**Unmanned boat that gathers floating rubbish**

**Who and why**
- City harbours and park lakes clear bottles, bags and leaves by hand net from a workboat. They want an electric boat that does it unmanned, under remote or automatic control.
- Our first boats must be at work with users within nine months. Expect changes after their first season.

**Numbers and money**
- 60 boats a year.
- Parts and assembly: at most €18,000 a boat. All tooling: at most €40,000.

**Work**
- Carries 60 kg of wet rubbish.
- Clears a strip at least 2.5 m wide at 0.8 m/s.
- Runs 6 hours at an average 650 W from a 48 V supply.
- One person empties it at the quay, lifting nothing by hand. The quay's hoist has a four-leg sling, whose hooks need eyes of 26 mm.

**Size and mass**
- Travels on a small trailer: boat at most 2.5 m long and 1.6 m wide. Gathering gear may overhang the bow by 1.5 m on the trailer.
- Empty mass at most 380 kg.
- Draught at most 0.5 m loaded, with nothing deeper than the hull.

**Environment and safety**
- Fresh and salt water, -5 to 40 °C, rain and spray. Electrical units sealed to IP65 or better.
- Touches quay walls daily: must survive 0.4 m/s, loaded, on any part that leads.
- Stays afloat when holed.
- One button on the outside stops every drive.

**Who makes it**
- We weld, assemble and test. Suppliers nearby offer casting, machining, sheet and tube work, plastic and rubber moulding, composites, extrusion, printing, coating and circuit boards.

---

**What the brief asks of the boat**

I plan on 340 kg empty, so 400 kg loaded. Three cases size most of it:
- Wall touch: 400 kg at 0.4 m/s carries ½ × 400 × 0.4² = 32 J.
- Lifting 60 kg of rubbish plus a basket full of holes that may clog.
- One hull holed: each side must still bear 200 kg.

**Where the rubbish goes**

| Question | Chosen | Also weighed | Why it loses |
|---|---|---|---|
| Hull form | Two hulls, load between them | One hull, scoop ahead | 60 kg held 0.3 m ahead of a 2.5 m hull acts 1.55 m from its middle: 910 N m bow down |
| 2.5 m strip | Two jointed arms | Fixed funnel | 2.5 m wide on a 1.6 m trailer |
| | | Straight hinged arms | At 33° out each needs 1.43 m, which with a roller at its tip nearly fills the allowed overhang; it can neither fold shorter nor set its tip out sideways to follow a wall |
| Emptying | Lifting basket | Belt and bin | Wet rollers and a belt drive, and still a bin to empty |
| Hull making | Rotomoulded | Welded aluminium | 120 hulls a year with rounded edges cost too many welding hours |

The hulls are 2,200 long and 280 wide, with a 680 tunnel between them. The basket's middle lies 50 mm from theirs, so loading hardly changes the trim.

**Floating, and staying afloat**

The stern is raised to z 268 over the thrusters, which keeps cages and guards above the keel line. The hulls displace about 210 L below that step and 1.12 L per mm above it. At 400 kg the draught is 268 + 190 / 1.12, about 440 mm.

Each hull is filled with about 250 L of foam at 40 kg/m³. Less its own 10 kg, the foam alone bears 240 kg against the 200 needed.

HDPE moves far more with heat than the aluminium deck. One bolt a side is fixed. The farthest lies 970 mm away along the hull: 970 × 0.00015 × 45 K = 6.5 mm. The other bolts clamp 12 mm sleeves in 26 mm slots, which allow 7 mm each way.

Two 50 x 80 x 3 beams join the halves. With all 400 kg at mid-span between hull middles 960 apart, each sees 1,960 N × 0.96 / 4 = 470 N m, or 29 MPa.

**Arms that reach out and give way**

Each arm has two mesh panels joined by a parallelogram with 340 mm links. To gather, the links lie at 15° to the panels, so that the outer panel nearly closes up to the inner one. With the arm 45° out, the inside of its tip rollers is then 1,482 mm from the centre line: a 2.96 m strip. Folded, the arms overhang the bow by 1.23 m.

- **Reach.** Under water the outer float cover and the flap present about 0.14 m². At 0.8 m/s the drag is ½ × 1,000 × 0.8² × 1.2 × 0.14 = 54 N, or 18 N m on the links. The worm gearmotor gives 30 N m, locks itself and slips at 50.
- **Swing.** Drag on the whole arm comes to about 85 N m. A 2 kN screw actuator on a lever of at least 78 mm gives 155 N m.
- **Wall touch.** A rigid actuator would take the blow, so a die spring of 63 N/mm sits between it and the arm. Preloaded by 28 mm, it gives at 1.76 kN. Over 18 mm it takes 42 J and ends at 2.9 kN, below the actuator's 4 kN holding load.

**Lifting 60 kg out of the water**

Two doors let rubbish in and close under their own weight. The basket stands on a cradle carried by parallel links of 460 mm, which swing from 13° below level to 37° above. That lifts it 380 mm; its feet end at z 530, clear of the 440 waterline.

Basket and cradle are estimated at 36 kg. Level links need 96 × 9.81 × 0.46 = 433 N m, plus at most 30 for themselves. A 4.5 kN actuator each side, on a lever of 99 mm, gives 890 N m together. The surplus lifts some 90 kg of trapped water.

The shaft that carries this torque is narrowest at its 34 mm hexagon: 5.3 × 500 N m / 34³ = 67 MPa at the 500 N m peak, against 205 / √3 = 118 MPa at yield for 316. Fatigue at the set screw's hole has still to be checked. The hoist hooks into four lugs with 26 mm eyes.

**Thrusters that live under water**

A 1 kW motor turns each 170 mm propeller directly: 4 N m at 2,400 rpm. Opposite-handed propellers steer by unequal thrust. Bearings of 15 x 32 x 9 sit in both end caps, and two lip seals with grease between them guard the shaft. A wire cage and a hoop keep off ropes and the bottom.

**Materials and processes for 60 boats a year**

Money and the first season's changes decide this: only hulls, sensor hood and flap get moulds of their own.

| Pieces | Material | Process and what it asks |
|---|---|---|
| Hulls | HDPE, 8 mm | Rotomoulded, one tool per hand; R35 edges |
| Side bodies, bridge, basket panels, covers | 5052-H32 | Laser, punch and brake; most inside bends are 1.5 thicknesses |
| Beams, bow frame, arm frames | 6061-T6 | Sawn box section, welded; loose holes where weldments meet |
| Pods, spring housings | 6061-T6 | Turned; seats bored after welding where heat would move them |
| Link rods, shafts, cage | Stainless 316 | Turned, ground or bent |
| Propellers, camera housing | PA12 | Powder-printed, no mould |
| Rollers | Acetal | Turned |
| Flap | Polyurethane | Pressed in a simple mould |
| Sensor hood | ASA | Vacuum-formed |
| Gaskets, floats | Closed-cell foam | Laser-cut or sawn |

Batteries, motors, actuators, sensors, enclosures, bushes, seals and fasteners are bought.

**Power and wiring in wet rooms**

Two 48 V, 50 Ah packs hang low in the hulls: 4,800 Wh / 650 W = 7.4 h if both drain alike. Their plus poles never meet, and the starboard one also feeds computer and sensors, about 40 W. At 345 W it lasts 2,400 / 345 = 7.0 h. I let the side bodies and bridge drain and seal each unit by itself, because large welded boxes with many covers are hard to keep tight.

Mains are single 16 mm² cores. Each thruster lead passes through its strut, a gland and a conduit welded through the hull. Arm cables hang in a loop at the hinge. The stop button opens both contactors; computer and bilge pumps stay live.

**Building and servicing it**

1. Weld bosses and conduits into the hulls, fit the clamp bars, pour the foam and bolt on the thrusters.
2. Bolt down the side bodies; add lift links, actuators, batteries, pumps and electrics.
3. Join the halves by the dowelled beams, then add bow frame, bridge and basket.
4. Pin on the arms, finish the wiring and close the covers.

Battery and pump each lift out with their own lid through the side hatch.

**Check against the brief**

| Target | Verdict |
|---|---|
| 2.5 x 1.6 m | Met: 2.20 x 1.39 m over the dock arms, 1.49 m over the folded gathering arms |
| Overhang 1.5 m | Met: 1.23 m |
| 380 kg empty | Met: parts add up to about 340 kg, over the 320 kg nominal figure |
| Draught 0.5 m, nothing below the hull | About 0.44 m calculated for a level boat; the arms pull the bow down, which has yet to be reckoned in; to be tested afloat. Nothing hangs below the keel |
| 60 kg payload | Lift torque and the drive shaft's static strength suffice; links and welds to be tested under load |
| 2.5 m strip | Width met: 2.96 m; leaves can still slip through the arms |
| 0.8 m/s | To be tested |
| 6 h at 650 W, 48 V | Met by new packs at room temperature: 7.0 h on the busier pack; below 86% of their capacity they must be replaced; to be tested in frost |
| Emptying, 26 mm eyes | Eyes met, and the hoist carries the load. Missed in one point: the hinged lid, about 4.5 kg, is raised by hand. Its grips need 26 mm eyes too, so that the hoist raises it; that costs a change of hooks |
| IP65 units | Met by the ratings given; the contactor's and the antennas' are to be confirmed, and fitted glands to be tested |
| -5 to 40 °C, salt | Slots allow the movement; corrosion to be tested; the units' heat in the dark side bodies at 40 °C must be calculated; the packs have no heater for charging in frost. They must be ordered with one, and with a board that bars charging below 0 °C; this costs money and charging time |
| Wall touch at 0.4 m/s | To be tested: the spring takes 42 J of a blow that swings the arm, but little of one in line with it. There the reach clutch must slip: 32 J / 50 N m = 0.64 rad, or 37°, so near walls the controller must keep that much link travel free. Two things must be worked out: the water that moves with the boat and adds to the 32 J, and the dock arms, which stand 77 mm outside the hulls without a buffer |
| Afloat when holed | Met by buoyancy; trim to be tested |
| One stop button | Met: thrusters, lift and arms are all fed through the two contactors |
| Remote or automatic control | Computer, radio, radar and camera are in the model; the software isn't shown and needs trials |
| €18,000, €40,000 tooling, 60 a year | Not costed: suppliers' prices are needed before release; served by few tools, cut sheet, sawn tube and printed propellers |
| Nine months | Not shown: a schedule with delivery times is missing |

Weak spots that stay open:
- A hit at the working speed of 0.8 m/s carries 128 J, three times what a spring link takes. The controller must slow the boat to 0.4 m/s near walls; the buyer has yet to say whether that will do.
- The lattice at each arm's root has gaps of 87 mm, some 80 mm lie open between the arm's hinge post and the bow frame, and the two panels stand 57 mm apart where they overlap. Small pieces can escape at all three places. Mesh must close the first two and a soft lip the slot; their drag has yet to be added to the swing's 85 N m.
- The controller must keep both lift actuators in step, or the cradle racks. The mismatch at which it stops both must be set before release.

The model that follows has none of these changes yet. The lid's eyes, the heated packs, the closed arms, the open sums, the suppliers' prices and the lift's mismatch limit hold up its release; the links' spare travel is software and can wait until the first wall test.

design.py (build123d, millimetres) builds the pieces and their assembly, and ends with product, the parts list, where each made piece names the folder of its shop programs. Part 1 of 5:

FILE: design.py
"""Water surface trash collection robot: an electric catamaran with two jointed gathering arms and a lifting basket.

x runs aft, port is -y, and w is the distance from the centre line. On an arm, u runs forward and v outboard.
"""
from collections import defaultdict
from contextlib import contextmanager
from functools import cache
from math import asin, atan2, cos, degrees, dist, hypot, pi, radians, sin, tan

from build123d import *


PORT, STARBOARD = -1, 1
SIDES = {"port": PORT, "starboard": STARBOARD}
CLEAR = {3: 3.4, 4: 4.5, 5: 5.5, 6: 6.6, 8: 9, 10: 11}  # clearance holes, ISO 273 medium
LOOSE_8, LARGE_WASHER = 14, (8.4, 23, 4)  # where two weldments meet, an M8 has 3 of play all round under a thick DIN 6340 washer that spans the hole
RIVET_NUT = {4: (6, 9), 5: (7, 12)}  # outside diameter and length as set; for screws in sheet and tube too thin to tap
BEND = 1.5  # inside bend radius, in sheet thicknesses
PLAY = 0.2  # end play at a bush

# Hulls
BOW, STERN, HULL_TOP, STEP_Z = 10, 2210, 650, 268
HULL_IN, HULL_OUT, HULL_EDGE, NOSE_IN = 340, 620, 35, 505
HULL_MID = (HULL_IN + HULL_OUT) / 2
HULL_WALL = 8
HULL_SIDE = [(BOW, 0, 470), (1600, 0, 260), (1785, STEP_Z, 110), (STERN, STEP_Z, 80), (STERN, HULL_TOP, 90), (BOW, HULL_TOP, 160)]
HULL_PLAN = [(BOW - 100, NOSE_IN), (170, NOSE_IN, 80), (400, HULL_IN, 150), (STERN + 100, HULL_IN), (STERN + 100, HULL_OUT), (BOW - 100, HULL_OUT)]
BAY_X, BAY_W, BAY_SIZE, BAY_R = 1210, 510, (482, 96), 10  # battery opening
SUMP_X, SUMP_SIZE = 775, (130, BAY_SIZE[1])  # bilge pump opening
OPENINGS, OPENING_LAND = [(BAY_X, BAY_SIZE), (SUMP_X, SUMP_SIZE)], (18, 19)  # the lids and their gaskets lap each opening by this land
HULL_BOLT_W, INNER_BOLT_X, OUTER_BOLT_X = (392, 565), (660, 860, 1210, 1450, 1680, 1950), (240, 640, 910, 1590, 1950)
HULL_BOLTS = [(x, w) for w, row in zip(HULL_BOLT_W, (INNER_BOLT_X, OUTER_BOLT_X)) for x in row]
FIXED_BOLT, BOLT_SLOT = HULL_BOLTS[2], (26, 13)  # the hull grows and shrinks from this bolt; the others lie in slots
SLIDING_BOLTS = [bolt for bolt in HULL_BOLTS if bolt != FIXED_BOLT]
SLEEVE_D, SLEEVE_BORE, SLEEVE_FLANGE = 12, 8.5, (26, 2)  # these bolts clamp a sleeve, and leave the deck free to slide
BOSS_D, BOSS_L, BOSS_FLANGE, BOSS_THREAD = 20, 16, 32, 17  # blind bosses, spin-welded into the hull; their flanges set the gasket's squeeze
CONDUIT_D, CONDUIT_WALL = 50, 4.6  # PE pipe, SDR 11, welded in at both ends; the thruster's gland stands in it and its plug passes through it
SEAL_T, SEAL_SQUEEZED, SEAL_LAND = 6, 4, (24, 24)  # deck gasket
BAY_SCREW_W, CLAMP_PITCHES = 58, ((55, 215), (30,))  # round each opening, screws draw the hull's skin up to spacers in the deck gasket
CLAMP_SCREWS = [(x + i * u, BAY_W + k * BAY_SCREW_W) for (x, _), row in zip(OPENINGS, CLAMP_PITCHES) for u in row for i in (-1, 1) for k in (-1, 1)]
CLAMP_T, CLAMP_GAP, CLAMP_HOLE, CLAMP_SPACER_D = 10, 2, 9, 14  # they go into clamp bars under the skin, whose holes leave it room to grow
CLAMP_TOP = HULL_TOP - HULL_WALL
FOAM_PIN = (CLEAR[5], 5)  # room in the foam for the tips of these screws
FOAM_SHRINK, FOAM_LIMBER = 0.5, (30, 15)  # each hull is poured full of rigid foam, 250 L: holed, it still bears 290 kg. A limber drains the battery's well to the pump's

# Side bodies
SKIN, DECK_T, FRAME_T, RIM_T = 3, 8, 4, 6
SKIRT = HULL_TOP + SEAL_SQUEEZED
DECK = SKIRT + DECK_T
BODY_IN, BODY_OUT, BODY_FRONT, BODY_END, BODY_TOP, BODY_CORNER = 350, 613, 470, 2105, 890, 22
ROOM_IN, ROOM_OUT = BODY_IN + FRAME_T, BODY_OUT - SKIN
FOAM_T, FOAM_SQUEEZED, SPACER_D, SPACER_HOLE = 3, 2, 10, 9.6  # a spacer at each screw, held in the gasket, sets the squeeze
RIM_TOP = BODY_TOP - SKIN - FOAM_SQUEEZED
WALL_TOP = RIM_TOP - RIM_T
SEAM_X, SEAM_W, SEAM_GAP, LIP = 1505, 416, 3, 22
HATCH_X = (BODY_FRONT + SEAM_X - SEAM_GAP / 2) / 2
LATCH_W, LATCH_PITCH, FINISHING_T = 590, 692, 2
HATCH_LATCHES = [(HATCH_X + k * LATCH_PITCH / 2, LATCH_W) for k in (-1, 1)]
AFT_LATCHES = [(1636, LATCH_W), (2002, LATCH_W)]
HATCH_SCREWS = [(HATCH_X + k * 490, 426) for k in (-1, 0, 1)]
STRIP_SCREWS = [(HATCH_X + k * 490, 380) for k in (-1, 0, 1)]
AFT_SCREWS = [(1540, 380), (2070, 380)]
COVER_SCREWS = HATCH_LATCHES + AFT_LATCHES + HATCH_SCREWS + STRIP_SCREWS + AFT_SCREWS
HATCH_VENT, AFT_VENT, VENT_HOLE = (239, 537), (1721, 546), 12.5  # the hatch's vent lies so far from its middle
LIP_NOTCH_X, LIP_NOTCH = 1990, (10, 12)
RIM_WINDOWS, CRANK_NOTCH = [((500, 436), (1485, 580)), ((1560, 378), (2050, 580))], ((1055, 417), (1105, 450))
SCUPPERS, SCUPPER_D, LIMBER = [(x, w) for x in (620, 1480, 1530, 2000) for w in (372, 596)], 14, 15  # every compartment drains at both sides
BULKHEAD_X = (BODY_FRONT + FRAME_T / 2, SEAM_X, 1975)
NOTCH_X, NOTCH_W, NOTCH_Z = 2020, 545, 810  # the corner that is open for the dock bracket
STERN_HOLES, SWITCH_D = [(410, 800), (490, 800)], 22  # (w, z)
HOSE_X, HOSE_Z, HOSE_BORE, HOSE_D = 760, 702, 19, 25  # bilge hose
FITTING_D, FITTING_PITCH, FITTING_HOLE, BARB = 26.4, 1.814, 27, 28  # its fittings are G3/4

# Cross beams
BOW_BEAM_X, STERN_BEAM_X, BEAM_Z, BEAM = 541, 1845, 705, (50, 80, 3)
END_T, END_SIZE, END_Z, DOUBLER_T, BEAM_BORE = 8, (130, 171), 747.5, 12, 40
BEAM_BOLTS = [(x, z) for x in (-47, 47) for z in (680, 815)]
DOWELS, DOWEL = {BOW_BEAM_X: (-15, 765), STERN_BEAM_X: (-15, 790)}, (8, 24)  # one at each beam end: in a hole at the bow, in a slot at the stern
BEAM_LENGTH = 2 * (BODY_IN - END_T)
BAR_X, BAR_Z, BAR_D, BAR_WALL = 1865, 795, 30, 3

# Bow bridge
BRIDGE_FRONT, BRIDGE_BACK, BRIDGE_TOP, BRIDGE_CHAMFER, BRIDGE_LIP = 100, 467, 920, 114, 27
MOUTH_W, MOUTH_Z, BOW_VENT_Z = 390, 720, 810
SHELL_TOP, ROOF_TOP = BRIDGE_TOP - 8, MOUTH_Z + FRAME_T
COVER_GAP, COVER_SLOT, SKIRT_GAP = FOAM_SQUEEZED, 9, 4  # room for the weldment's scatter, under the cover's lip and round the decks
LIP_SCREW_Z, LIP_SCREWS_Y, SIDE_SCREW_X = 902, (-410, -250, 250, 410), 340
FOOT_W, FRAME_BOLT_X, BRIDGE_BOLT_X = 430, (176, 226), (330, 425)
PASS_HOLE, PASS_D = (500, 770), 90  # (w, z) of the cable way into a side body
ROOF_GLANDS = [(140, 370), (327, 230)]
HOOD_X, HOOD_SIZE, HOOD_H, HOOD_SLOPE, HOOD_T, HOOD_FLANGE = 283, (322, 660), 60, 30, 3, 14
HOOD_SCREWS = [(x, k * (HOOD_SIZE[1] + HOOD_FLANGE) / 2) for x in (-120, 120) for k in (-1, 1)]
CAMERA_X, CAMERA_SIZE, DOME_X, CAMERA_SCREWS = 245, (180, 52, 28), -45, (-5, 70)
ANTENNA, AERIAL_GLAND, VENT, LAMP = (275, 530), (296, 568), (258, 566), (392, 567)
RADAR_X, COVER_HOLE_X, COVER_HOLE_D = 200, 290, 40

# Bow frame
POST, STAY, TUBE_WALL = 30, 20, 2
POST_AT, INNER_POST_AT, POST_WALL = (140, 420), (285, 300), 3
SILL_Z, SILL_X, SILL_W, RUNNER_W, BRACE_X = 222, 172, 230, 105, 200
FRAME_BOTTOM, GUIDE_BOTTOM, GUIDE_TOP = SILL_Z - STAY / 2, SILL_Z + STAY / 2, 565
FRAME_FOOT_T, LUG_T = 15, 15
GUIDE_KINK, GUIDE_END = 552, (579, 266)  # the guide plates lead into the basket's mouth
REAR_POST_AT, REAR_BOLTS = (BOW_BEAM_X, INNER_POST_AT[1]), (-33, 33)  # the rear posts hang from the bow beam
REAR_FOOT_SIZE, REAR_FOOT_T, BEAM_PAD_T = (96, POST), 10, 12
REAR_FOOT_TOP = BEAM_Z - BEAM[1] / 2 - BEAM_PAD_T

# Arms
HINGE, HINGE_D, HINGE_POST = (38, 470), 16, 25
SWING_POSE, SWING_RANGE = {PORT: 21, STARBOARD: -8}, (-15, 45)  # degrees outward
REACH_POSE, REACH_RANGE = {PORT: 77, STARBOARD: 84}, (15, 135)  # the links' angle from the inner panel
PANEL_AT, PANEL_AFT, PANEL_FORE, PANEL_BOTTOM, PANEL_TOP = (88, -73), -20, 652, 240, 580
PANEL_HEIGHT = PANEL_TOP - PANEL_BOTTOM
PANEL_U, PANEL_Z = (PANEL_AFT + PANEL_FORE) / 2, (PANEL_BOTTOM + PANEL_TOP) / 2
INNER_FORE = 676  # the inner panel's front post stands ahead of the worm gearbox
RAIL_H, RAIL_W, ARM_PLATE_T, CARRIER_W = 20, 30, 8, 40
ACCESS_D = 12  # lets a screw and its key through a rail's outer wall
RUNG_ANGLE, RUNGS = 47, 4
LEVER_PIN = (-25, -105)
PIVOTS, ROD_D, BUSH_D, FLANGE_T = (335, 615), 14, 16, 3
LINK_L, LINK_W, LINK_EYE, LINK_T, ROD_PROUD, LINK_PIN_D, PIN_D = 340, 22, 26, 12, 10, 5, 4
WELD_PLAY = 1  # further end play across a weldment
LINK_Z = (PANEL_BOTTOM - FLANGE_T - LINK_T / 2, PANEL_TOP + FLANGE_T + WELD_PLAY + LINK_T / 2)
MESH_T, MESH_PITCH, MESH_HOLE, MESH_COUNT = 1, 12, 10.6, (52, 25)
RAIL_SCREWS, POST_SCREWS, PILOT_D = [PANEL_U + 80 * (k - 3.5) for k in range(8)], (-85, 0, 85), 2.8
RAIL_VENTS, TAB_U, TAB_SIZE, LONG_TAB_U, LONG_TAB_SIZE = (125, 240, 410), 130, (36, 20), 55, (100, 14)
FLOAT_TOP, FLOAT_OUT, FLOAT_COVER_T, ROD_GAP = 368, 45, 2, 24
FLOAT_SPANS = ((5, PIVOTS[0] - ROD_GAP / 2), (PIVOTS[0] + ROD_GAP / 2, 595))
FLOAT_SECTION = (55, FLOAT_TOP - FLOAT_COVER_T - PANEL_BOTTOM - RAIL_H)
FLOAT_V, BUFFERS, BUFFER_L = (FLOAT_SECTION[0] - RAIL_W) / 2, (75, 530), (52, 22)
PILLARS, PILLAR_D = (130, 260, 435), 10  # carry the float covers
BOX_U, BOX_SIZE, BOX_V, BOX_WALL, BOX_DROP = 250, (250, 96, 48), 9, 4, 4
BOX_Z = PANEL_TOP - RAIL_H - BOX_DROP - BOX_SIZE[1] / 2
BOX_CORNER, BOX_LUG = (28, 16), (20, 6)  # the screws for its lid and its lugs stand in its corners, outside the seal
BOX_SCREWS, BOX_FEET = ([(i * (BOX_SIZE[0] / 2 - u), k * (BOX_SIZE[1] / 2 - 7)) for i in (-1, 1) for k in (-1, 1)] for u in (21, 9))
BOX_GLANDS, BOX_GLAND_V, BOX_LID_T = (-20, 20), 28, 8
BOX_PORTS = [(end, z) for end in (-1, 1) for z in BOX_GLANDS]
GEAR_SCREWS, GEAR_H, GEAR_PIN_Z = (515, 555), 112, 440
GEAR_HALF, GEAR_OUT, GEAR_END = 40, 57, -118  # worm gearbox of size 030, from its hollow shaft
ROLLER_AT, ROLLER_D, ROLLER_T, ROLLER_HUB, ROLLER_DISH, ROLLER_PITCH = (688, 45), 96, 20, (26, 12), 4, 116
ROLLER_HOLES, ROLLER_PCD, ROLLER_HOLE_D = 6, 56, 20
ROLLER_Z = [PANEL_BOTTOM + FLANGE_T + k * ROLLER_PITCH for k in range(4)]
AXLE_BOTTOM, AXLE_TOP = PANEL_BOTTOM - ARM_PLATE_T - 0.5, ROLLER_Z[-1] + ROLLER_HUB[1] + ROLLER_T - ROLLER_DISH
CARRIER_AT, KNOBS, HOOK_Z = (677, -24), (545, 595), (285, 545)
FLAP_ANGLE, FLAP_L, FLAP_Z, FLAP_RIBS, RIB_PITCH, RIB_D, FLAP_WEB = 21, 420, 400, 24, 10, 9, 4
FLAP_H = FLAP_RIBS * RIB_PITCH
FLAP_SCREWS, BAND_X, BAND_SCREWS = (-90, -30, 30, 90), 325, [20 * k for k in range(-4, 5)]

# Screw actuators
EYE_D, EYE_T, EYE_SHOULDER, MOTOR_OFFSET, MOTOR_END, BORE_START = 12, 20, 30, 46, 200, 30
SWING_TRAVEL, LIFT_TRAVEL = (466, 110), (446, 100)  # length between the eyes when retracted, and stroke
SWING_TUBE, LIFT_TUBE = (206, 22), (406, 18)  # where the case ends, and the rod's diameter
EYE_SEAT, EYE_BOSS = EYE_SHOULDER - EYE_T, (26, 18)  # a screw's shoulder sits this deep in a close seat, which takes the side load off the thread
SWING_ANCHOR, SWING_Z, ANCHOR_POST_D = (BOW_BEAM_X, 250), PANEL_TOP + ARM_PLATE_T + EYE_T / 2, 32

# Spring link between swing actuator and arm, measured from the arm's pin. Pushed or pulled with more than 1.8 kN it gives, and takes up 42 J
RELIEF_D, RELIEF_BORE, RELIEF_NOSE, RELIEF_TRAVEL = 50, 41, 34, 18
RELIEF_JOINT, RELIEF_SCREWS, RELIEF_WALL, ROD_EYE_THREAD = 60, 70, 10, 16
SPRING_AT, SPRING_PACK, SPRING_COLLAR = 95, (17, 40, 111), (13, 30, 6)  # a die spring of 127, fitted at 99 between its two washers
SPRING_END, PLUNGER_HEAD = SPRING_AT + SPRING_PACK[2], (24, RELIEF_TRAVEL + 8)  # at the end of a pull, 8 of the head are still in the plug
PLUNGER_D, PLUNGER_THREAD, PLUNGER_KEY = 16, (12, 18), (10, 8)

# Basket and lift
BASKET_FRONT, BASKET_BACK, BASKET_W, BASKET_FLOOR = 600, 1720, 276, 200
LID_TOP, LID_T, LID_W, LID_SEAM, LID_END, LID_EAR, LID_GAP = 795, 4, 286, 1075, 1770, 66, 5
BASKET_TOP = LID_TOP - LID_T
DRAIN_X, DRAIN_Z, DRAIN_SLOT, DRAIN_PITCH, DRAIN_COUNT = 1220, 490, (10, 100), (30, 120), (31, 17)  # no wider than the arms' mesh
SIDE_SLOT, SIDE_PITCH, SIDE_COUNT = (DRAIN_SLOT[0], 50), (20, 60), (46, 8)
LUG_X, EYE_HOLE, EYE_RIM, EYE_PLATE_T, EYE_RISE = (635, 1680), 26, 12, 8, 30  # four lugs stand on the rails, above the lids, for the hooks of the quay's hoist
EYE_R, LUG_NOTCH = EYE_HOLE / 2 + EYE_RIM, (76, 29)
LUG_REACH = (LID_SEAM - LUG_X[0], BASKET_TOP + EYE_RISE - LID_TOP)
LID_OPEN = 180 - degrees(atan2(LUG_REACH[1], LUG_REACH[0]) + asin(EYE_R / hypot(*LUG_REACH)))  # the open lid lies on the front lugs
GATE_AT, GATE_LEAN, GATE_OPEN, GATE_H = (705, 254, 217), 10, 80, 500  # two doors lean forward: the stream opens them and their weight shuts them
GATE_T, GATE_WEB, GATE_FLANGE, GATE_ENDS, GATE_HEEL = 2, -14, 12, (-14, GATE_AT[1] - 3), (30, 10)  # from a door's hinge line
GATE_BAR, GATE_BAR_T, GATE_STOP_W, GATE_STOP_L, GATE_PIN_D = (-25, 15), 8, 25, 32, 8
GATE_PLAY, GATE_SHOULDERS = 6, (10, 20)  # the screw in the sill locates a door; under the welded lintel it has this play, on a longer shoulder
DOOR_H = GATE_H - GATE_PLAY
PANEL_SCREWS = [(x, k * (BASKET_W - SKIN - STAY / 2)) for x in (700, 990) for k in (-1, 1)]
LEAF_SCREW_X, LEAF_SCREW_Y, HINGE_LENGTH = 18, (-200, -36, 36, 200), 480
LIFT_X, LIFT_Z, LIFT_L, LIFT_DROOP, LIFT_SWEEP = 1090, (688, 840), 460, 13, 50
IDLER, LIFT = 0, 1  # the lower link only guides; the upper one carries the torque
LIFT_W, LIFT_T, SHAFT_D, HOUSING_D, HOUSING_END, WEB_W, WEB_T = 306, 10, (30, 40), (50, 54), 414, 377, 6
SHAFT_STUB, SHAFT_FLANGE = 8, 6  # a stub and a flange take the fillet welds on both faces of a link
CRANK_R, CRANK_T, CRANK_HUB, BASKET_PIN_D = 110, 20, 32, 16
CRANK_HEX, CRANK_SCREW, DOG_POINT, DOG_HOLE = 34, (8, 16), (5.5, 4), (6, 5)  # a hexagon takes the crank's torque, and a dog point keeps the crank on it
HOUSING_W, CRANK_W = LIFT_W + LIFT_T + SHAFT_STUB + 2, HOUSING_END + 2
COLLAR, DRIVER_HOLE = (SHAFT_D[IDLER], 45, 16), 22
BASKET_PINS = [(LIFT_X - LIFT_L * cos(radians(LIFT_DROOP)), z - LIFT_L * sin(radians(LIFT_DROOP))) for z in LIFT_Z]
CRANK_PIN = (LIFT_X + CRANK_R * sin(radians(LIFT_SWEEP / 2)), LIFT_Z[1] - CRANK_R * cos(radians(LIFT_SWEEP / 2)))
LIFT_ANCHOR = (1586, 740)
CRADLE_PLAY, FORK_PLAY = 7, 5  # the links carry a cradle; the basket stands on its two bars, with this play on each side and at each end
CRADLE_X, CHEEK_W, CHEEK_SIZE, CHEEK_Z = BASKET_PINS[0][0], BASKET_W + CRADLE_PLAY, (50, 20), (192, 766)
CRADLE_BARS, CRADLE_BAR_T, CRADLE_SCREWS, CHEEK_ARM, HORN_Z = (60, 760), 10, (-13, 13), (72, 40), 305  # the bars lie so far aft of the pins
CHEEK_SEAT, LEAD_ANGLE = 4, 30  # the tops of a cheek are bevelled and the basket's feet are flared, to lead it in
FORK_W, FORK_BOTTOM, FORK_EYE = 254, 150, (68, 175)  # each foot has an eye to tip the basket by

# Thrusters
POD_Z, POD_X, POD_L, POD_D, POD_BORE, SPIGOT = 140, 1808, 143, 92, 80, 24
POD_SCREW_IN, POD_SCREW_ANGLES, ORING_IN, ORING_CORD = 6, (0, 120, 240), 19, 3
MOUTH_D, MOUTH_L, LEAD_IN = 82, 12, 3  # an O-ring passes the screw holes free, and only then meets the cone
BEARING, JOURNAL_SEAL, NOSE_RELIEF = (15, 32, 9), (26, 7), (26, 4)  # 6002; lip seal 15 x 26 x 7
BEARING_PRESS, SEALS = 0.015, 2  # the room between the two lips is packed with grease
TAIL_CONE, TAIL_END, GUARD_D, GUARD_L = 13, 19, 32, 10  # the propeller's skirt laps the tail's boss and keeps line off the shaft
STATOR_AT, STACK, ROTOR_D, ROTOR_SEAT = 34, 50, 48, 19
STATOR_STOP_D, ROTOR_STOP = 77, (23, 6)  # shoulders
STRUT_X, STRUT_D, STRUT_WALL, STRUT_HEAD, LEAD_D = 1911, 30, 4, 36, 16
LEAD_GLAND, GLAND_PITCH, GLAND_THREAD = 25, 1.5, 8  # a gland M25 x 1.5 in the strut's head squeezes the lead and seals the pod
PROP_AT, PROP_HUB, PROP_D, PROP_PITCH, PROP_BORE, BLADES, BLADE_EDGE = POD_L + 25, 36, 170, 90, 16, 3, 1.2  # it takes 4 N m at 2400 rpm
PROP_SHAFT_D, PROP_FLANGE, PROP_PIN_L = 12, (30, 3), 30  # the nut clamps a flanged sleeve, which is longer than the hub and takes the thrust
PAD_T, PAD_W, PAD_KNEE, PAD_END, TONGUE, TONGUE_ANGLE = 6, 220, 1845, 2050, 72, 22
PAD_TOP = STEP_Z - SEAL_SQUEEZED
PAD_BOLTS = [(x, k * 70) for x in (1885, 2025) for k in (-1, 1)]
ANODES, ANODE_T = [(1955, k * 85) for k in (-1, 1)], 10
HOOP_X, HOOP_W, HOOP, HOOP_BOTTOM = 1795, 90, 25, 8
WIRE, CAGE_R, CAGE_X, CAGE_RIBS, RIB_SLANT, RIB_BEND = 6, 106, 2012, 8, 50, 15
CAGE_COLLAR, CAGE_LIP = (100, 20), 5  # the ribs stand on the lip of a collar, which the tail's screws hold on the pod

# Dock bracket
DOCK_AXLE, DOCK_EYE, DOCK_BOLTS = (2078, 590), (2186, 672), [(2042, 520), (2068, 470)]
DOCK_FOOT_T, DOCK_GAP, DOCK_T, DOCK_ROLLER_D, DOCK_BORE, DOCK_WEB_X = 20, 72, 8, 60, 12.3, 2126
DOCK_HOLE = (2157, 637)

# Electrics
BATTERY_SIZE, BATTERY_Z, HANGER_T, HANGER_TAB = (442, 89, 410), HULL_WALL + 20, 10, (50, 45)
BATTERY_BOLTS = [(k * 24, z) for z in (200, 410) for k in (-1, 1)]
HANGER_X = [BAY_X + k * (BATTERY_SIZE[0] + HANGER_T) / 2 for k in (-1, 1)]
BAY_LID_Z = DECK + FOAM_SQUEEZED  # battery and pump each lift out with a lid of their own, through the side hatch
BAY_LID_TOP = BAY_LID_Z + DECK_T
BAY_SCREWS, SUMP_SCREWS = ([(x + pitch * (i - (n - 1) / 2), BAY_W + k * BAY_SCREW_W) for i in range(n) for k in (-1, 1)] for x, pitch, n in ((BAY_X, 160, 4), (SUMP_X, 120, 2)))
PUMP_SCREWS, PUMP_Z, PUMP_SIZE, PUMP_LUG_T = [(k * 34, 90) for k in (-1, 1)], 25, (54, 100), 5.5
PUMP_BACK, PUMP_HANGER_T = 34, 6
BATTERY_GLANDS, PUMP_GLAND = [(1365, BAY_W), (1395, BAY_W)], (790, 492)
# Sealed units: (middle, length x width x height, columns x rows of keyed sockets); each has a lug with one screw at either end.
CONVERTER, FUSE, FUSE_BLOCK = ((592, 490), (140, 90, 45), (3, 1)), ((1628, 520), (90, 36, 36), (3, 1)), ((1868, 550), (80, 50, 45), (3, 2))
CONTACTOR, CONTROLLER = ((1745, 540), (60, 50, 65), (3, 2)), ((1745, 455), (130, 80, 40), (4, 2))
COMPUTER, RADIO, RADAR = ((180, 170), (170, 110, 55), (5, 2)), ((180, -170), (170, 110, 40), (3, 1)), ((RADAR_X, 0), (100, 30, 40), None)
UNIT_LUG, UNIT_LUG_T, PLUG_D, PLUG_H = 9, 4, 22, 16
CASE_X, CASE_SIZE, CASE_WALL, CASE_LID_T = 345, (170, 250, 70), 4, 4
CASE_SEAL_T, CASE_SEAL_SQUEEZED = 2, 1.6
CASE_GLANDS = [(x, 48) for x in (-54, -18, 18, 54)]
CASE_PORTS = [(x, side, z, 16 if (side, k) == (PORT, 2) else 12) for side in SIDES.values() for k, (x, z) in enumerate(CASE_GLANDS)]  # the 24 V feed has the larger gland
CASE_FEET = [(x, k * (CASE_SIZE[1] / 2 + 10)) for x in (-74, 74) for k in (-1, 1)]
CASE_SCREWS = [(i * (CASE_SIZE[0] / 2 - 7), k * (CASE_SIZE[1] / 2 - 7)) for i in (-1, 1) for k in (-1, 1)]
BOARD_T, BOSS_H = 1.6, 6
MAIN_BOARD, ARM_BOARD, ARM_SOCKETS = (152, 130), (110, 66), (-9, 14)

X, Y, Z = Vector(1, 0, 0), Vector(0, 1, 0), Vector(0, 0, 1)
UP = (Align.CENTER, Align.CENTER, Align.MIN)
DOWN = (Align.CENTER, Align.CENTER, Align.MAX)


# ---------------------------------------------------------------- features

def outline(points):
    """A face through corners (x, y) or (x, y, radius)."""
    with BuildSketch() as sketch:
        Polygon(*[p[:2] for p in points], align=None)
        for x, y, *radius in points:
            if radius:
                fillet(sketch.vertices().sort_by_distance((x, y, 0))[0], radius[0])
    return sketch.sketch


def bent(line, t):
    """The section of a sheet, t thick, along its middle line; a corner may give its own inside radius."""
    ways = [(Vector(*b[:2]) - Vector(*a[:2])).normalized() for a, b in zip(line, line[1:])]
    faces = {1: [], -1: []}
    for (x, y, *own), a, b in zip(line, [ways[0], *ways], [*ways, ways[-1]]):
        across, turn = Z.cross(a + b) / (1 + a.dot(b)), a.cross(b).Z
        for hand, corners in faces.items():
            radius = [(own[0] if own else BEND * t) + t * (turn * hand < 0)] if abs(turn) > 1e-6 else []
            corners.append((x + hand * across.X * t / 2, y + hand * across.Y * t / 2, *radius))
    return outline(faces[1] + faces[-1][::-1])


def holes(spots, d):
    """Round holes in the sketch that is open."""
    with Locations(*spots):
        Circle(d / 2, mode=Mode.SUBTRACT)


def window(low, high, radius):
    with Locations(((low[0] + high[0]) / 2, (low[1] + high[1]) / 2)):
        RectangleRounded(high[0] - low[0], high[1] - low[1], radius, mode=Mode.SUBTRACT)


def drill(spots, way, d, depth, point=False):
    """Holes from spots into the part that is open; a blind one ends flat, or with point in the drill's point."""
    bit = turned([(0, 0), (d / 2, 0), (d / 2, depth), (0, depth + 0.3 * d * point)])
    with Locations(*[Plane(spot, z_dir=way) for spot in spots]):
        add(bit, mode=Mode.SUBTRACT)


def countersink(spots, way, d):
    """Seats for ISO 10642 screws of that size."""
    with Locations(*[Plane(spot, z_dir=way) for spot in spots]):
        Cone(1.125 * d, 0, 1.125 * d, align=UP, mode=Mode.SUBTRACT)


def lip(a, b, drop):
    """A lip folded down along the edge a to b of a cover whose top is z = 0 and that lies left of that edge."""
    along, reach = (Vector(*b) - Vector(*a)).normalized(), (BEND + 0.5) * SKIN
    plane = Plane(Vector(*a), x_dir=along.cross(Z), z_dir=-along)
    extrude(plane * bent([(-0.5, -SKIN / 2), (reach, -SKIN / 2), (reach, -drop)], SKIN), amount=dist(a, b), dir=along)


def grid(middle, pitch, count):
    return [(middle[0] + pitch[0] * (i - (count[0] - 1) / 2), middle[1] + pitch[1] * (k - (count[1] - 1) / 2)) for i in range(count[0]) for k in range(count[1])]


def perforated(face, spots, size):
    """The face with a field of rectangular holes."""
    hole = Wire.make_rect(*size)
    return Face(face.outer_wire(), [*face.inner_wires(), *(hole.moved(Pos(*spot)) for spot in spots)])


def box_tube(w, h, wall, length, start=0, end=0):
    """A length of box section along x, w along y, with its ends mitred by these angles."""
    with BuildPart() as tube:
        with BuildSketch(Plane.YZ.offset(-w)):
            Rectangle(w, h)
            Rectangle(w - 2 * wall, h - 2 * wall, mode=Mode.SUBTRACT)
        extrude(amount=length + 2 * w)
        split(bisect_by=Plane((0, 0, 0), z_dir=(1, -tan(radians(start)), 0)), keep=Keep.TOP)
        split(bisect_by=Plane((length, 0, 0), z_dir=(1, -tan(radians(end)), 0)), keep=Keep.BOTTOM)
    return tube.part


def round_tube(d, wall, length):
    with BuildPart() as tube:
        Cylinder(d / 2, length, align=UP)
        Cylinder(d / 2 - wall, length, align=UP, mode=Mode.SUBTRACT)
    return tube.part


def turned(profile):
    """A body about z through the corners (r, z) or (r, z, radius)."""
    with BuildPart() as body:
        revolve(Plane.XZ * outline(profile), Axis.Z)
    return body.part


def round_bar(d, length, edge=0.8):
    return turned([(0, 0), (d / 2 - edge, 0), (d / 2, edge), (d / 2, length - edge), (d / 2 - edge, length), (0, length)])


def heading(a, b):
    return degrees(atan2(b[1] - a[1], b[0] - a[0]))


def toward(angle):
    return Vector(cos(radians(angle)), sin(radians(angle)), 0)


def unit_screws(unit, along=X):
    (x, y), size, *_ = unit
    return [(x + k * along.X * (size[0] / 2 + UNIT_LUG), y + k * along.Y * (size[0] / 2 + UNIT_LUG)) for k in (-1, 1)]


def board_holes(size):
    return [(i * (size[0] / 2 - 5), k * (size[1] / 2 - 5)) for i in (-1, 1) for k in (-1, 1)]


# ---------------------------------------------------------------- hulls and side bodies

@cache
def hull_body(inset):
    """The starboard hull, solid, so far inside its skin."""
    with BuildPart() as hull:
        with BuildSketch(Plane.XZ):
            add(outline(HULL_SIDE))
            offset(amount=-inset)
        extrude(amount=-2 * HULL_OUT)
        with BuildSketch(Plane.XY.offset(-HULL_TOP / 2)):
            add(outline(HULL_PLAN))
            offset(amount=-inset)
        extrude(amount=2 * HULL_TOP, mode=Mode.INTERSECT)
        normals = defaultdict(list)
        for face in hull.faces():
            for edge in face.edges():
                normals[edge].append(face.normal_at(edge @ 0.5))
        fillet([edge for edge, (a, b) in normals.items() if a.dot(b) < 0.999], HULL_EDGE - inset)
    return hull.part


def openings(*which):
    """Cuts these openings, as (x, size), in the sketch that is open."""
    for x, size in which:
        with Locations((x, BAY_W)):
            RectangleRounded(*size, BAY_R, mode=Mode.SUBTRACT)


def lands(*which, land=OPENING_LAND):
    """What laps these openings, in the sketch that is open."""
    for x, size in which:
        with Locations((x, BAY_W)):
            RectangleRounded(size[0] + 2 * land[0], size[1] + 2 * land[1], BAY_R)


def hull_holes():
    """The holes for the bosses and the conduit, in the part that is open."""
    drill([(x, w, HULL_TOP) for x, w in HULL_BOLTS], -Z, BOSS_D, BOSS_L)
    drill([(x, HULL_MID + y, STEP_Z) for x, y in PAD_BOLTS], Z, BOSS_D, BOSS_L)
    drill([(STRUT_X, HULL_MID, STEP_Z)], Z, CONDUIT_D, HULL_TOP - STEP_Z)


def make_hull(side):
    with BuildPart() as hull:
        add(hull_body(0))
        add(hull_body(HULL_WALL), mode=Mode.SUBTRACT)
        with BuildSketch(Plane.XY.offset(HULL_TOP)):
            lands(*OPENINGS, land=(0, 0))
        extrude(amount=-HULL_WALL - 2, mode=Mode.SUBTRACT)
        hull_holes()
        drill([(x, w, HULL_TOP) for x, w in CLAMP_SCREWS], -Z, CLAMP_HOLE, HULL_WALL)
        if side == PORT:
            mirror(about=Plane.XZ, mode=Mode.REPLACE)
    return hull.part


def make_hull_foam(side):
    """It is poured in lifts round formers for the two wells and the limber. The formers' pins hold the clamps until it has set round them."""
    with BuildPart() as foam:
        add(hull_body(HULL_WALL + FOAM_SHRINK))
        for land, depth in (((0, 0), CLAMP_TOP), (SEAL_LAND, CLAMP_T)):
            with BuildSketch(Plane.XY.offset(CLAMP_TOP)):
                lands(*OPENINGS, land=land)
            extrude(amount=-depth, mode=Mode.SUBTRACT)
        with Locations(((SUMP_X + BAY_X) / 2, BAY_W, HULL_WALL)):
            Box(BAY_X - SUMP_X, *FOAM_LIMBER, align=UP, mode=Mode.SUBTRACT)
        hull_holes()
        drill([(x, w, CLAMP_TOP - CLAMP_T) for x, w in CLAMP_SCREWS], -Z, *FOAM_PIN)
        if side == PORT:
            mirror(about=Plane.XZ, mode=Mode.REPLACE)
    return foam.part


def clamp_bar(size, screws, ends):
    """A bar that backs one side of an opening, from its middle round these ends; it is short enough to go in through the battery opening."""
    (x, y), (u, v), gap = (length / 2 for length in size), SEAL_LAND, CLAMP_GAP / 2
    end = [(x, y, BAY_R), (x, gap), (x + u, gap), (x + u, y + v, BAY_R)]
    with BuildPart() as clamp:
        with BuildSketch():
            add(outline(end + ([(-a, *rest) for a, *rest in end[::-1]] if -1 in ends else [(gap, y + v), (gap, y)])))
            holes([(k * at, BAY_SCREW_W) for at in screws for k in ends], 5)
        extrude(amount=CLAMP_T / 2, both=True)
    return clamp.part


def make_battery_clamp():
    return clamp_bar(BAY_SIZE, CLAMP_PITCHES[0], (1,))


def make_pump_clamp():
    return clamp_bar(SUMP_SIZE, CLAMP_PITCHES[1], (-1, 1))


def make_hull_conduit():
    return round_tube(CONDUIT_D, CONDUIT_WALL, HULL_TOP - STEP_Z)


def make_deck_sleeve():
    r, bore, (flange, t), neck = SLEEVE_D / 2, SLEEVE_BORE / 2, SLEEVE_FLANGE, DECK_T + PLAY
    return turned([(bore, 0), (r - 0.5, 0), (r, 0.5), (r, neck), (flange / 2, neck), (flange / 2, neck + t), (bore, neck + t)])


def make_deck_gasket():
    """It seals the two openings only, so that the deck drains past it. Spacers at the clamps' screws set its squeeze."""
    with BuildPart() as gasket:
        with BuildSketch():
            lands(*OPENINGS, land=SEAL_LAND)
            with Locations(((SUMP_X + BAY_X) / 2, BAY_W)):
                Rectangle(BAY_X - SUMP_X, SEAL_LAND[0])
            openings(*OPENINGS)
            holes(CLAMP_SCREWS, CLAMP_SPACER_D - 0.4)
        extrude(amount=SEAL_T / 2, both=True)
    return gasket.part


def make_deck_plate(side):
    front, out = BRIDGE_FRONT + SKIN + SKIRT_GAP, ROOM_OUT - SKIRT_GAP
    with BuildPart() as plate:
        with BuildSketch():
            add(outline([(front, MOUTH_W), (BODY_FRONT, MOUTH_W), (BODY_FRONT, ROOM_IN), (BODY_END - SKIN, ROOM_IN), (BODY_END - SKIN, ROOM_OUT, BODY_CORNER),
                         (BODY_FRONT, ROOM_OUT), (BODY_FRONT, out), (front + BRIDGE_CHAMFER, out), (front, out - BRIDGE_CHAMFER)]))
            openings(*OPENINGS)
            with Locations(*SLIDING_BOLTS):
                SlotOverall(*BOLT_SLOT, mode=Mode.SUBTRACT)
            holes([FIXED_BOLT], CLEAR[8])
            holes([(x, FOOT_W) for x in FRAME_BOLT_X], LOOSE_8)
            holes(DOCK_BOLTS + [(x, FOOT_W) for x in BRIDGE_BOLT_X], 8)
            holes([spot for unit in (CONVERTER, FUSE, FUSE_BLOCK, CONTACTOR, CONTROLLER) for spot in unit_screws(unit)] + BAY_SCREWS + SUMP_SCREWS, 5)
            holes([(STRUT_X, HULL_MID)], CONDUIT_D)
            holes(SCUPPERS, SCUPPER_D)
            holes(CLAMP_SCREWS, CLEAR[5])
        extrude(amount=DECK_T / 2, both=True)
        countersink([(x, w, side * DECK_T / 2) for x, w in CLAMP_SCREWS], -Z * side, 5)  # the port plate lies the other way up; the lids' gaskets cover these heads
    return plate.part


def make_inner_wall():
    with BuildPart() as wall:
        with BuildSketch():
            add(outline([(BODY_FRONT, SKIRT), (BODY_END - SKIN, SKIRT), (BODY_END - SKIN, WALL_TOP), (BODY_FRONT, WALL_TOP)]))
            for beam in (BOW_BEAM_X, STERN_BEAM_X):
                holes([(beam + x, z) for x, z in BEAM_BOLTS], CLEAR[10])
                holes([(beam, BEAM_Z)], BEAM_BORE)
                holes([(beam + DOWELS[beam][0], DOWELS[beam][1])], DOWEL[0] + 1)
            for z, d in zip(LIFT_Z, HOUSING_D):
                holes([(LIFT_X, z)], d + 0.2)
            holes([CRANK_PIN, LIFT_ANCHOR], DRIVER_HOLE)
            holes([(HOSE_X, HOSE_Z)], FITTING_HOLE)
        extrude(amount=FRAME_T / 2, both=True)
    return wall.part


def make_outer_wall(side):
    w, x = BODY_OUT - SKIN / 2, BODY_END - SKIN / 2
    with BuildPart() as wall:
        extrude(Plane.XY.offset(SKIRT) * bent([(BODY_FRONT, w), (x, w, BODY_CORNER), (x, BODY_IN)], SKIN), amount=WALL_TOP - SKIRT)
        with Locations((NOTCH_X, NOTCH_W, NOTCH_Z)):
            Box(200, 200, 200, align=(Align.MIN, Align.MIN, Align.MAX), mode=Mode.SUBTRACT)
        drill([(BODY_END, w, z) for w, z in STERN_HOLES], -X, SWITCH_D + 0.3, SKIN)
        if side == PORT:
            mirror(about=Plane.XZ, mode=Mode.REPLACE)
    return wall.part


def make_bulkhead():
    with BuildPart() as bulkhead:
        with BuildSketch():
            add(outline([(ROOM_IN, DECK + LIMBER), (ROOM_IN + LIMBER, DECK), (ROOM_OUT - LIMBER, DECK), (ROOM_OUT, DECK + LIMBER), (ROOM_OUT, WALL_TOP), (ROOM_IN, WALL_TOP)]))
            window((ROOM_IN + 20, DECK + 20), (ROOM_OUT - 15, WALL_TOP - 25), 25)
        extrude(amount=FRAME_T / 2, both=True)
    return bulkhead.part


def rim_sketch(inset, screw_d):
    """The top frame of a side body, and its gasket."""
    low, high, end = BODY_IN + inset, BODY_OUT - inset, BODY_END - inset
    with BuildSketch() as rim:
        add(outline([(BODY_FRONT, low), (end, low), (end, high, BODY_CORNER + SKIN - inset), (BODY_FRONT, high)]))
        for corners in RIM_WINDOWS:
            window(*corners, 15)
        window(*CRANK_NOTCH, 6)  # this and the next holes let a straight driver in
        holes([(x, HULL_BOLT_W[0]) for x in INNER_BOLT_X if x < SEAM_X], SLEEVE_FLANGE[0] + 2)
        holes(DOCK_BOLTS[1:], DRIVER_HOLE)
        holes(COVER_SCREWS, screw_d)
    return rim.sketch


def make_rim():
    with BuildPart() as rim:
        extrude(rim_sketch(1.5, 5), amount=RIM_T / 2, both=True)
    return rim.part


def make_cover_gasket():
    with BuildPart() as gasket:
        extrude(rim_sketch(5, SPACER_HOLE), amount=FOAM_T / 2, both=True)
    return gasket.part


FOLD = BEND * SKIN - 0.5  # a cover's flat top ends so far inside the wall that its lip laps


def make_side_hatch():
    half, low, high = HATCH_X - BODY_FRONT, SEAM_W + SEAM_GAP / 2, BODY_OUT - FOLD
    with BuildPart() as hatch:
        with BuildSketch():
            add(outline([(-half, low), (half, low), (half, high), (-half, high)]))
            holes([(x - HATCH_X, w) for x, w in HATCH_LATCHES + HATCH_SCREWS], CLEAR[5])
            holes([(-HATCH_VENT[0], HATCH_VENT[1])], VENT_HOLE)
        extrude(amount=-SKIN)
        lip((half, high), (-half, high), LIP)
    return hatch.part


def make_deck_strip():
    half, low, high = HATCH_X - BODY_FRONT, BODY_IN + FOLD, SEAM_W - SEAM_GAP / 2
    with BuildPart() as strip:
        with BuildSketch():
            add(outline([(-half, low), (half, low), (half, high), (-half, high)]))
            holes([(x - HATCH_X, w) for x, w in STRIP_SCREWS], CLEAR[5])
        extrude(amount=-SKIN)
        lip((-half, low), (half, low), LIP)
    return strip.part


def make_aft_cover(side):
    front, end, low, high, corner = SEAM_X + SEAM_GAP / 2, BODY_END - FOLD, BODY_IN + FOLD, BODY_OUT - FOLD, 12
    with BuildPart() as cover:
        with BuildSketch():
            add(outline([(front, low), (end, low), (end, high, corner), (front, high)]))
            holes(AFT_LATCHES + AFT_SCREWS, CLEAR[5])
            holes([AFT_VENT], VENT_HOLE)
        extrude(amount=-SKIN)
        lip((front, low), (end - 2, low), LIP)
        lip((end, low + 2), (end, high - corner), LIP)
        lip((end - corner, high), (front, high), LIP)
        with Locations((LIP_NOTCH_X, BODY_IN, -LIP)):
            Box(LIP_NOTCH[0], 4 * SKIN, LIP_NOTCH[1], align=UP, mode=Mode.SUBTRACT)
        if side == PORT:
            mirror(about=Plane.XZ, mode=Mode.REPLACE)
    return cover.part


def beam_plate(bolt_d):
    with BuildSketch() as plate:
        with Locations((0, END_Z)):
            RectangleRounded(*END_SIZE, 6)
        holes(BEAM_BOLTS, bolt_d)
        holes([(0, BEAM_Z)], BEAM_BORE)
    return plate.sketch


def make_doubler():
    with BuildPart() as doubler:
        with BuildSketch():
            add(beam_plate(10))
            holes(DOWELS.values(), DOWEL[0])
        extrude(amount=DOUBLER_T / 2, both=True)
    return doubler.part


def make_end_plate():
    with BuildPart() as plate:
        with BuildSketch():
            add(beam_plate(CLEAR[10]))
            holes([DOWELS[BOW_BEAM_X]], DOWEL[0] + 0.1)
            with Locations(DOWELS[STERN_BEAM_X]):
                SlotOverall(DOWEL[0] + 6, DOWEL[0] + 0.2, mode=Mode.SUBTRACT)
        extrude(amount=END_T / 2, both=True)
    return plate.part


def make_stern_beam():
    return box_tube(*BEAM, BEAM_LENGTH)


def make_bow_beam():
    """The anchor posts pass through both of its walls."""
    with BuildPart() as beam:
        add(box_tube(*BEAM, BEAM_LENGTH))
        drill([(BEAM_LENGTH / 2 + side * SWING_ANCHOR[1], 0, BEAM[1] / 2) for side in SIDES.values()], -Z, ANCHOR_POST_D, BEAM[1])
    return beam.part


def rear_plate(t, bolt_d):
    with BuildPart() as plate:
        with BuildSketch():
            RectangleRounded(*REAR_FOOT_SIZE, 5)
            holes([(x, 0) for x in REAR_BOLTS], bolt_d)
        extrude(amount=t / 2, both=True)
    return plate.part


def make_beam_pad():
    return rear_plate(BEAM_PAD_T, 8)


def make_stern_bar():
    with BuildPart() as bar:
        add(round_tube(BAR_D, BAR_WALL, BEAM_LENGTH))
        drill([(BAR_D / 2, 0, BEAM_LENGTH / 2)], -X, 4, 5)  # vent
    return bar.part


def make_anchor_post():
    length = BEAM_Z + BEAM[1] / 2 + 4 - SWING_Z - EYE_T / 2
    with BuildPart() as post:
        Cylinder(ANCHOR_POST_D / 2, length, align=UP)
        drill([(0, 0, 0)], Z, EYE_D, EYE_SEAT)
        drill([(0, 0, 0)], Z, 10, EYE_SEAT + 19)
        drill([(0, 0, 0)], Z, 8.5, EYE_SEAT + 24, point=True)
    return post.part


def make_battery_lid():
    with BuildPart() as lid:
        with BuildSketch():
            lands(OPENINGS[0])
            with Locations(*[(x, BAY_W) for x in HANGER_X]):
                Rectangle(HANGER_T + 0.4, HANGER_TAB[0] + 0.4, mode=Mode.SUBTRACT)
            holes(BAY_SCREWS, CLEAR[5])
            holes(BATTERY_GLANDS, 16)
        extrude(amount=DECK_T / 2, both=True)
    return lid.part


def make_pump_lid():
    with BuildPart() as lid:
        with BuildSketch():
            lands(OPENINGS[1])
            holes(SUMP_SCREWS, CLEAR[5])
            holes([PUMP_GLAND], 12)
            holes([(HOSE_X, BAY_W)], FITTING_HOLE)
        extrude(amount=DECK_T / 2, both=True)
    return lid.part


def lid_gasket(opening, screws):
    with BuildPart() as gasket:
        with BuildSketch():
            lands(opening)
            openings(opening)
            holes(screws, SPACER_HOLE)
        extrude(amount=FOAM_T / 2, both=True)
    return gasket.part


def make_battery_gasket():
    return lid_gasket(OPENINGS[0], BAY_SCREWS)


def make_pump_gasket():
    return lid_gasket(OPENINGS[1], SUMP_SCREWS)


def make_pump_hanger():
    y, z = PUMP_SCREWS[1]
    half = [(y + 8, z - 12, 6), (y + 8, z + 12, 6), (20, z + 40, 20), (20, BAY_LID_Z)]
    with BuildPart() as hanger:
        with BuildSketch():
            add(outline(half + [(-y, *rest) for y, *rest in half[::-1]]))
            holes(PUMP_SCREWS, 5)
        extrude(amount=PUMP_HANGER_T / 2, both=True)
    return hanger.part

def make_battery_hanger():
    """Its tab is welded all round in the lid's slot, and is the lifting eye."""
    wide, tab, top = BATTERY_SIZE[1] / 2 - 1, HANGER_TAB[0] / 2, BAY_LID_TOP + HANGER_TAB[1]
    half = [(wide, BATTERY_Z + 30, 8), (wide, BAY_LID_Z), (tab, BAY_LID_Z), (tab, top, 20)]
    with BuildPart() as hanger:
        with BuildSketch():
            add(outline(half + [(-y, *rest) for y, *rest in half[::-1]]))
            holes([(0, top - tab)], 26)
            holes(BATTERY_BOLTS, CLEAR[8])
        extrude(amount=HANGER_T / 2, both=True)
    return hanger.part


def make_battery_pad():
    with BuildPart() as pad:
        with BuildSketch():
            RectangleRounded(BATTERY_SIZE[0] - 40, BATTERY_SIZE[1] - 15, 10)
        extrude(amount=-25)
    return pad.part


POCKET_BOTTOM = DECK + DOCK_FOOT_T + 1


def make_dock_pocket():
    """It walls the dock roller's corner off from the inside; water drains aft beneath it."""
    x, w = NOTCH_X - SKIN / 2, NOTCH_W - SKIN / 2
    with BuildPart() as pocket:
        extrude(bent([(x, ROOM_OUT), (x, w), (BODY_END - SKIN, w)], SKIN), amount=(WALL_TOP - POCKET_BOTTOM) / 2, both=True)
    return pocket.part


def make_dock_foot():
    with BuildPart() as foot:
        with BuildSketch():
            add(outline([(NOTCH_X + 5, 452, 6), (2090, 452, 6), (2090, NOTCH_W + 5, 10), (2145, NOTCH_W + 5, 6), (2145, BODY_OUT, 6), (NOTCH_X + 5, BODY_OUT, 3)]))
            holes(DOCK_BOLTS, CLEAR[8])
            holes([DOCK_AXLE], 10)
        extrude(amount=DOCK_FOOT_T / 2, both=True)
    return foot.part


def make_dock_web():
    with BuildPart() as web:
        with BuildSketch():
            Rectangle(48, DOCK_GAP)
            holes([(0, 0)], 14)
        extrude(amount=DOCK_T / 2, both=True)
    return web.part


def make_dock_arm():
    with BuildPart() as arm:
        with BuildSketch():
            add(outline([(2050, 560, 15), (2140, 552, 10), (2212, 680, 12), (2188, 700, 12), (2050, 612, 15)]))
            holes([DOCK_EYE], 16)
            holes([DOCK_HOLE], 8)
            holes([DOCK_AXLE], EYE_D + 0.2)
        extrude(amount=DOCK_T / 2, both=True)
    return arm.part


def make_dock_roller():
    r, bore, h = DOCK_ROLLER_D / 2, DOCK_BORE / 2, DOCK_GAP - 1
    return turned([(bore + 0.5, 0), (r - 2, 0), (r, 2), (r, h - 2), (r - 2, h), (bore + 0.5, h), (bore, h - 0.5), (bore, 0.5)])


# ---------------------------------------------------------------- bow bridge

def bridge_plan(inset):
    """The bridge's outline, from its starboard end round the bow, so far inside the shell's outer face."""
    front, out, slant = BRIDGE_FRONT + inset, BODY_OUT - inset, inset * tan(radians(22.5))
    half = [(BRIDGE_BACK, out), (BRIDGE_FRONT + BRIDGE_CHAMFER + slant, out), (front, BODY_OUT - BRIDGE_CHAMFER - slant)]
    return half + [(x, -y) for x, y in half[::-1]]


LIP_SCREWS = [(Vector(BRIDGE_FRONT, y, LIP_SCREW_Z), -X) for y in LIP_SCREWS_Y] + [(Vector(SIDE_SCREW_X, side * BODY_OUT, LIP_SCREW_Z), Y * side) for side in SIDES.values()]


def make_bridge_shell():
    with BuildPart() as shell:
        extrude(Plane.XY.offset(SKIRT) * bent(bridge_plan(SKIN / 2), SKIN), amount=SHELL_TOP - SKIRT)
        with Locations((BRIDGE_FRONT, 0, MOUTH_Z)):
            Box(20, 2 * MOUTH_W, 100, align=DOWN, mode=Mode.SUBTRACT)
        for spot, out in LIP_SCREWS:
            drill([spot], -out, RIVET_NUT[4][0], SKIN)
        drill([(BRIDGE_FRONT, 0, BOW_VENT_Z)], X, VENT_HOLE, SKIN)
    return shell.part


ROOF_NUTS = unit_screws(COMPUTER, Y) + unit_screws(RADIO, Y) + [(CASE_X + x, y) for x, y in CASE_FEET]


def make_bridge_roof():
    w, top, foot = MOUTH_W + FRAME_T / 2, MOUTH_Z + FRAME_T / 2, DECK + FRAME_T / 2
    half = [(FOOT_W + 22, foot), (w, foot), (w, top)]
    with BuildPart() as roof:
        extrude(Plane.YZ.offset(BRIDGE_FRONT + SKIN) * bent(half + [(-y, z) for y, z in half[::-1]], FRAME_T), amount=BRIDGE_BACK - FRAME_T - BRIDGE_FRONT - SKIN)
        drill([(x, side * FOOT_W, DECK) for x in FRAME_BOLT_X + BRIDGE_BOLT_X for side in SIDES.values()], Z, LOOSE_8, FRAME_T)
        drill([(x, side * w, MOUTH_Z) for x, w in ROOF_GLANDS for side in SIDES.values()], Z, 12, FRAME_T)
        drill([(x, y, MOUTH_Z) for x, y in ROOF_NUTS], Z, RIVET_NUT[5][0], FRAME_T)
    return roof.part


def make_bridge_wall():
    half = [(MOUTH_W, MOUTH_Z), (MOUTH_W, DECK), (ROOM_OUT, DECK), (ROOM_OUT, SHELL_TOP)]
    with BuildPart() as wall:
        with BuildSketch():
            add(outline(half + [(-y, z) for y, z in half[::-1]]))
            holes([(side * PASS_HOLE[0], PASS_HOLE[1]) for side in SIDES.values()], PASS_D)
        extrude(amount=FRAME_T / 2, both=True)
    return wall.part


def make_bridge_cover():
    corners = [(min(x, BRIDGE_BACK - BEND * SKIN + COVER_GAP), y) for x, y in bridge_plan(BEND * SKIN - COVER_GAP)]
    with BuildPart() as cover:
        with BuildSketch():
            add(outline(corners))
            holes([(HOOD_X + x, y) for x, y in HOOD_SCREWS], RIVET_NUT[4][0])
            holes(unit_screws(RADAR, Y), RIVET_NUT[5][0])
            holes([(COVER_HOLE_X, 0)], COVER_HOLE_D)
            holes([(ANTENNA[0], -ANTENNA[1])], 16.5)
            holes([(x, side * w) for x, w in (AERIAL_GLAND, VENT, LAMP) for side in SIDES.values()], VENT_HOLE)
        extrude(amount=-SKIN)
        for a, b in zip(corners, corners[1:] + corners[:1]):
            gap = toward(heading(a, b))
            lip((a[0] + gap.X, a[1] + gap.Y), (b[0] - gap.X, b[1] - gap.Y), BRIDGE_LIP)
        for spot, out in LIP_SCREWS:
            with BuildSketch(Plane(spot - Z * BRIDGE_TOP, x_dir=Z.cross(out), z_dir=out)):
                SlotOverall(COVER_SLOT, CLEAR[4])
            extrude(amount=COVER_GAP + SKIN, mode=Mode.SUBTRACT)
    return cover.part


def hood_body(inset):
    """The sensor hood, solid, so far inside its skin."""
    shrink = 2 * inset / cos(radians(HOOD_SLOPE))
    with BuildPart() as hood:
        with BuildSketch():
            Rectangle(HOOD_SIZE[0] - shrink, HOOD_SIZE[1] - shrink)
        extrude(amount=HOOD_H - inset, taper=HOOD_SLOPE)
        fillet(hood.edges().filter_by_position(Axis.Z, 1, HOOD_H), 7 - inset)
    return hood.part


def make_sensor_hood():
    with BuildPart() as hood:
        Box(HOOD_SIZE[0] + 2 * HOOD_FLANGE, HOOD_SIZE[1] + 2 * HOOD_FLANGE, HOOD_T, align=UP)
        add(hood_body(0))
        add(hood_body(HOOD_T), mode=Mode.SUBTRACT)
        drill([(x, y, 0) for x, y in HOOD_SCREWS], Z, CLEAR[4], HOOD_T)
        drill([(CAMERA_X - HOOD_X + x, 0, HOOD_H) for x in CAMERA_SCREWS], -Z, CLEAR[4], HOOD_T + 1)
        drill([(CAMERA_X - HOOD_X + DOME_X, 0, HOOD_H)], -Z, 10, HOOD_T + 1)
    return hood.part


def make_camera_housing():
    length, width, height = CAMERA_SIZE
    with BuildPart() as housing:
        extrude(Plane.XZ * outline([(-length / 2, 0), (length / 2, 0), (length / 2, height, 3), (12 - length / 2, height, 3)]), amount=width / 2, both=True)
        with BuildSketch():
            with Locations((sum(CAMERA_SCREWS) / 2, 0)):
                RectangleRounded(CAMERA_SCREWS[1] - CAMERA_SCREWS[0] - 16, width - 10, 5)
        extrude(amount=height - 4, mode=Mode.SUBTRACT)
        drill([(DOME_X, 0, height)], -Z, 34.2, height - 6)
        drill([(DOME_X, 0, 0)], Z, 10, 6)
        drill([(x, 0, 0) for x in CAMERA_SCREWS], Z, 3.4, 14)
    return housing.part


# ---------------------------------------------------------------- bow frame

WING_ENDS = ((SILL_X, SILL_W), (POST_AT[0], POST_AT[1] - POST / 2))
STAY_ENDS = ((POST_AT[0] + POST / 2, POST_AT[1]), (INNER_POST_AT[0] - POST / 2, INNER_POST_AT[1]))
BRACE_ENDS = ((BRACE_X, RUNNER_W + STAY / 2), (INNER_POST_AT[0], INNER_POST_AT[1] - POST / 2))
WING_ANGLE = heading(*WING_ENDS) - 90


def make_frame_post():
    with BuildPart() as post:
        add(box_tube(POST, POST, POST_WALL, SKIRT - FRAME_FOOT_T - FRAME_BOTTOM))
    return post.part


def make_inner_post():
    return box_tube(POST, POST, POST_WALL, GUIDE_TOP - FRAME_BOTTOM)


def make_rear_post():
    return box_tube(POST, POST, POST_WALL, REAR_FOOT_TOP - REAR_FOOT_T - FRAME_BOTTOM)


def make_rear_foot():
    return rear_plate(REAR_FOOT_T, LOOSE_8)


def vented(tube, length):
    """A closed stay gets a hole through both walls, to vent the weld and drain it."""
    with BuildPart() as stay:
        add(tube)
        drill([(length / 2, 0, STAY)], -Z, 4, 2 * STAY)
    return stay.part


def make_sill():
    return vented(box_tube(STAY, STAY, TUBE_WALL, 2 * SILL_W, WING_ANGLE / 2, -WING_ANGLE / 2), 2 * SILL_W)


def make_sill_wing():
    return box_tube(STAY, STAY, TUBE_WALL, dist(*WING_ENDS), WING_ANGLE / 2, WING_ANGLE)


def make_frame_stay():
    return vented(box_tube(STAY, STAY, TUBE_WALL, dist(*STAY_ENDS), heading(*STAY_ENDS), heading(*STAY_ENDS)), dist(*STAY_ENDS))


def make_frame_brace():
    angle = heading(*BRACE_ENDS) - 90
    return vented(box_tube(STAY, STAY, TUBE_WALL, dist(*BRACE_ENDS), angle, angle), dist(*BRACE_ENDS))


def make_runner():
    length = BOW_BEAM_X - SILL_X - STAY
    return vented(box_tube(STAY, STAY, TUBE_WALL, length), length)


def make_rear_sill():
    return box_tube(STAY, STAY, TUBE_WALL, 2 * INNER_POST_AT[1] - POST)


def make_guide_plate():
    outer, inner = POST_AT[1] - (POST + SKIN) / 2, INNER_POST_AT[1] - (POST + SKIN) / 2
    line = [(POST_AT[0] - 10, outer), (POST_AT[0] + 22, outer), (INNER_POST_AT[0] - 23, inner), (GUIDE_KINK, inner), GUIDE_END]
    with BuildPart() as plate:
        extrude(bent(line, SKIN), amount=(GUIDE_TOP - GUIDE_BOTTOM) / 2, both=True)
    return plate.part


def make_frame_foot():
    with BuildPart() as foot:
        with BuildSketch():
            add(outline([(115, 396, 5), (300, 396, 5), (190, 470, 10), (115, 470, 5)]))
            holes([(x, FOOT_W) for x in FRAME_BOLT_X], 8)
        extrude(amount=FRAME_FOOT_T / 2, both=True)
    return foot.part


def make_hinge_lug():
    x, w = POST_AT[0] - POST / 2, POST_AT[1]
    with BuildPart() as lug:
        with BuildSketch():
            add(outline([(x, w - POST / 2), (x, w + POST / 2), (HINGE[0] - 7, HINGE[1] + 29, 18), (HINGE[0] - 28, HINGE[1] - 10, 18)]))
            holes([HINGE], HINGE_D)
        extrude(amount=LUG_T / 2, both=True)
    return lug.part
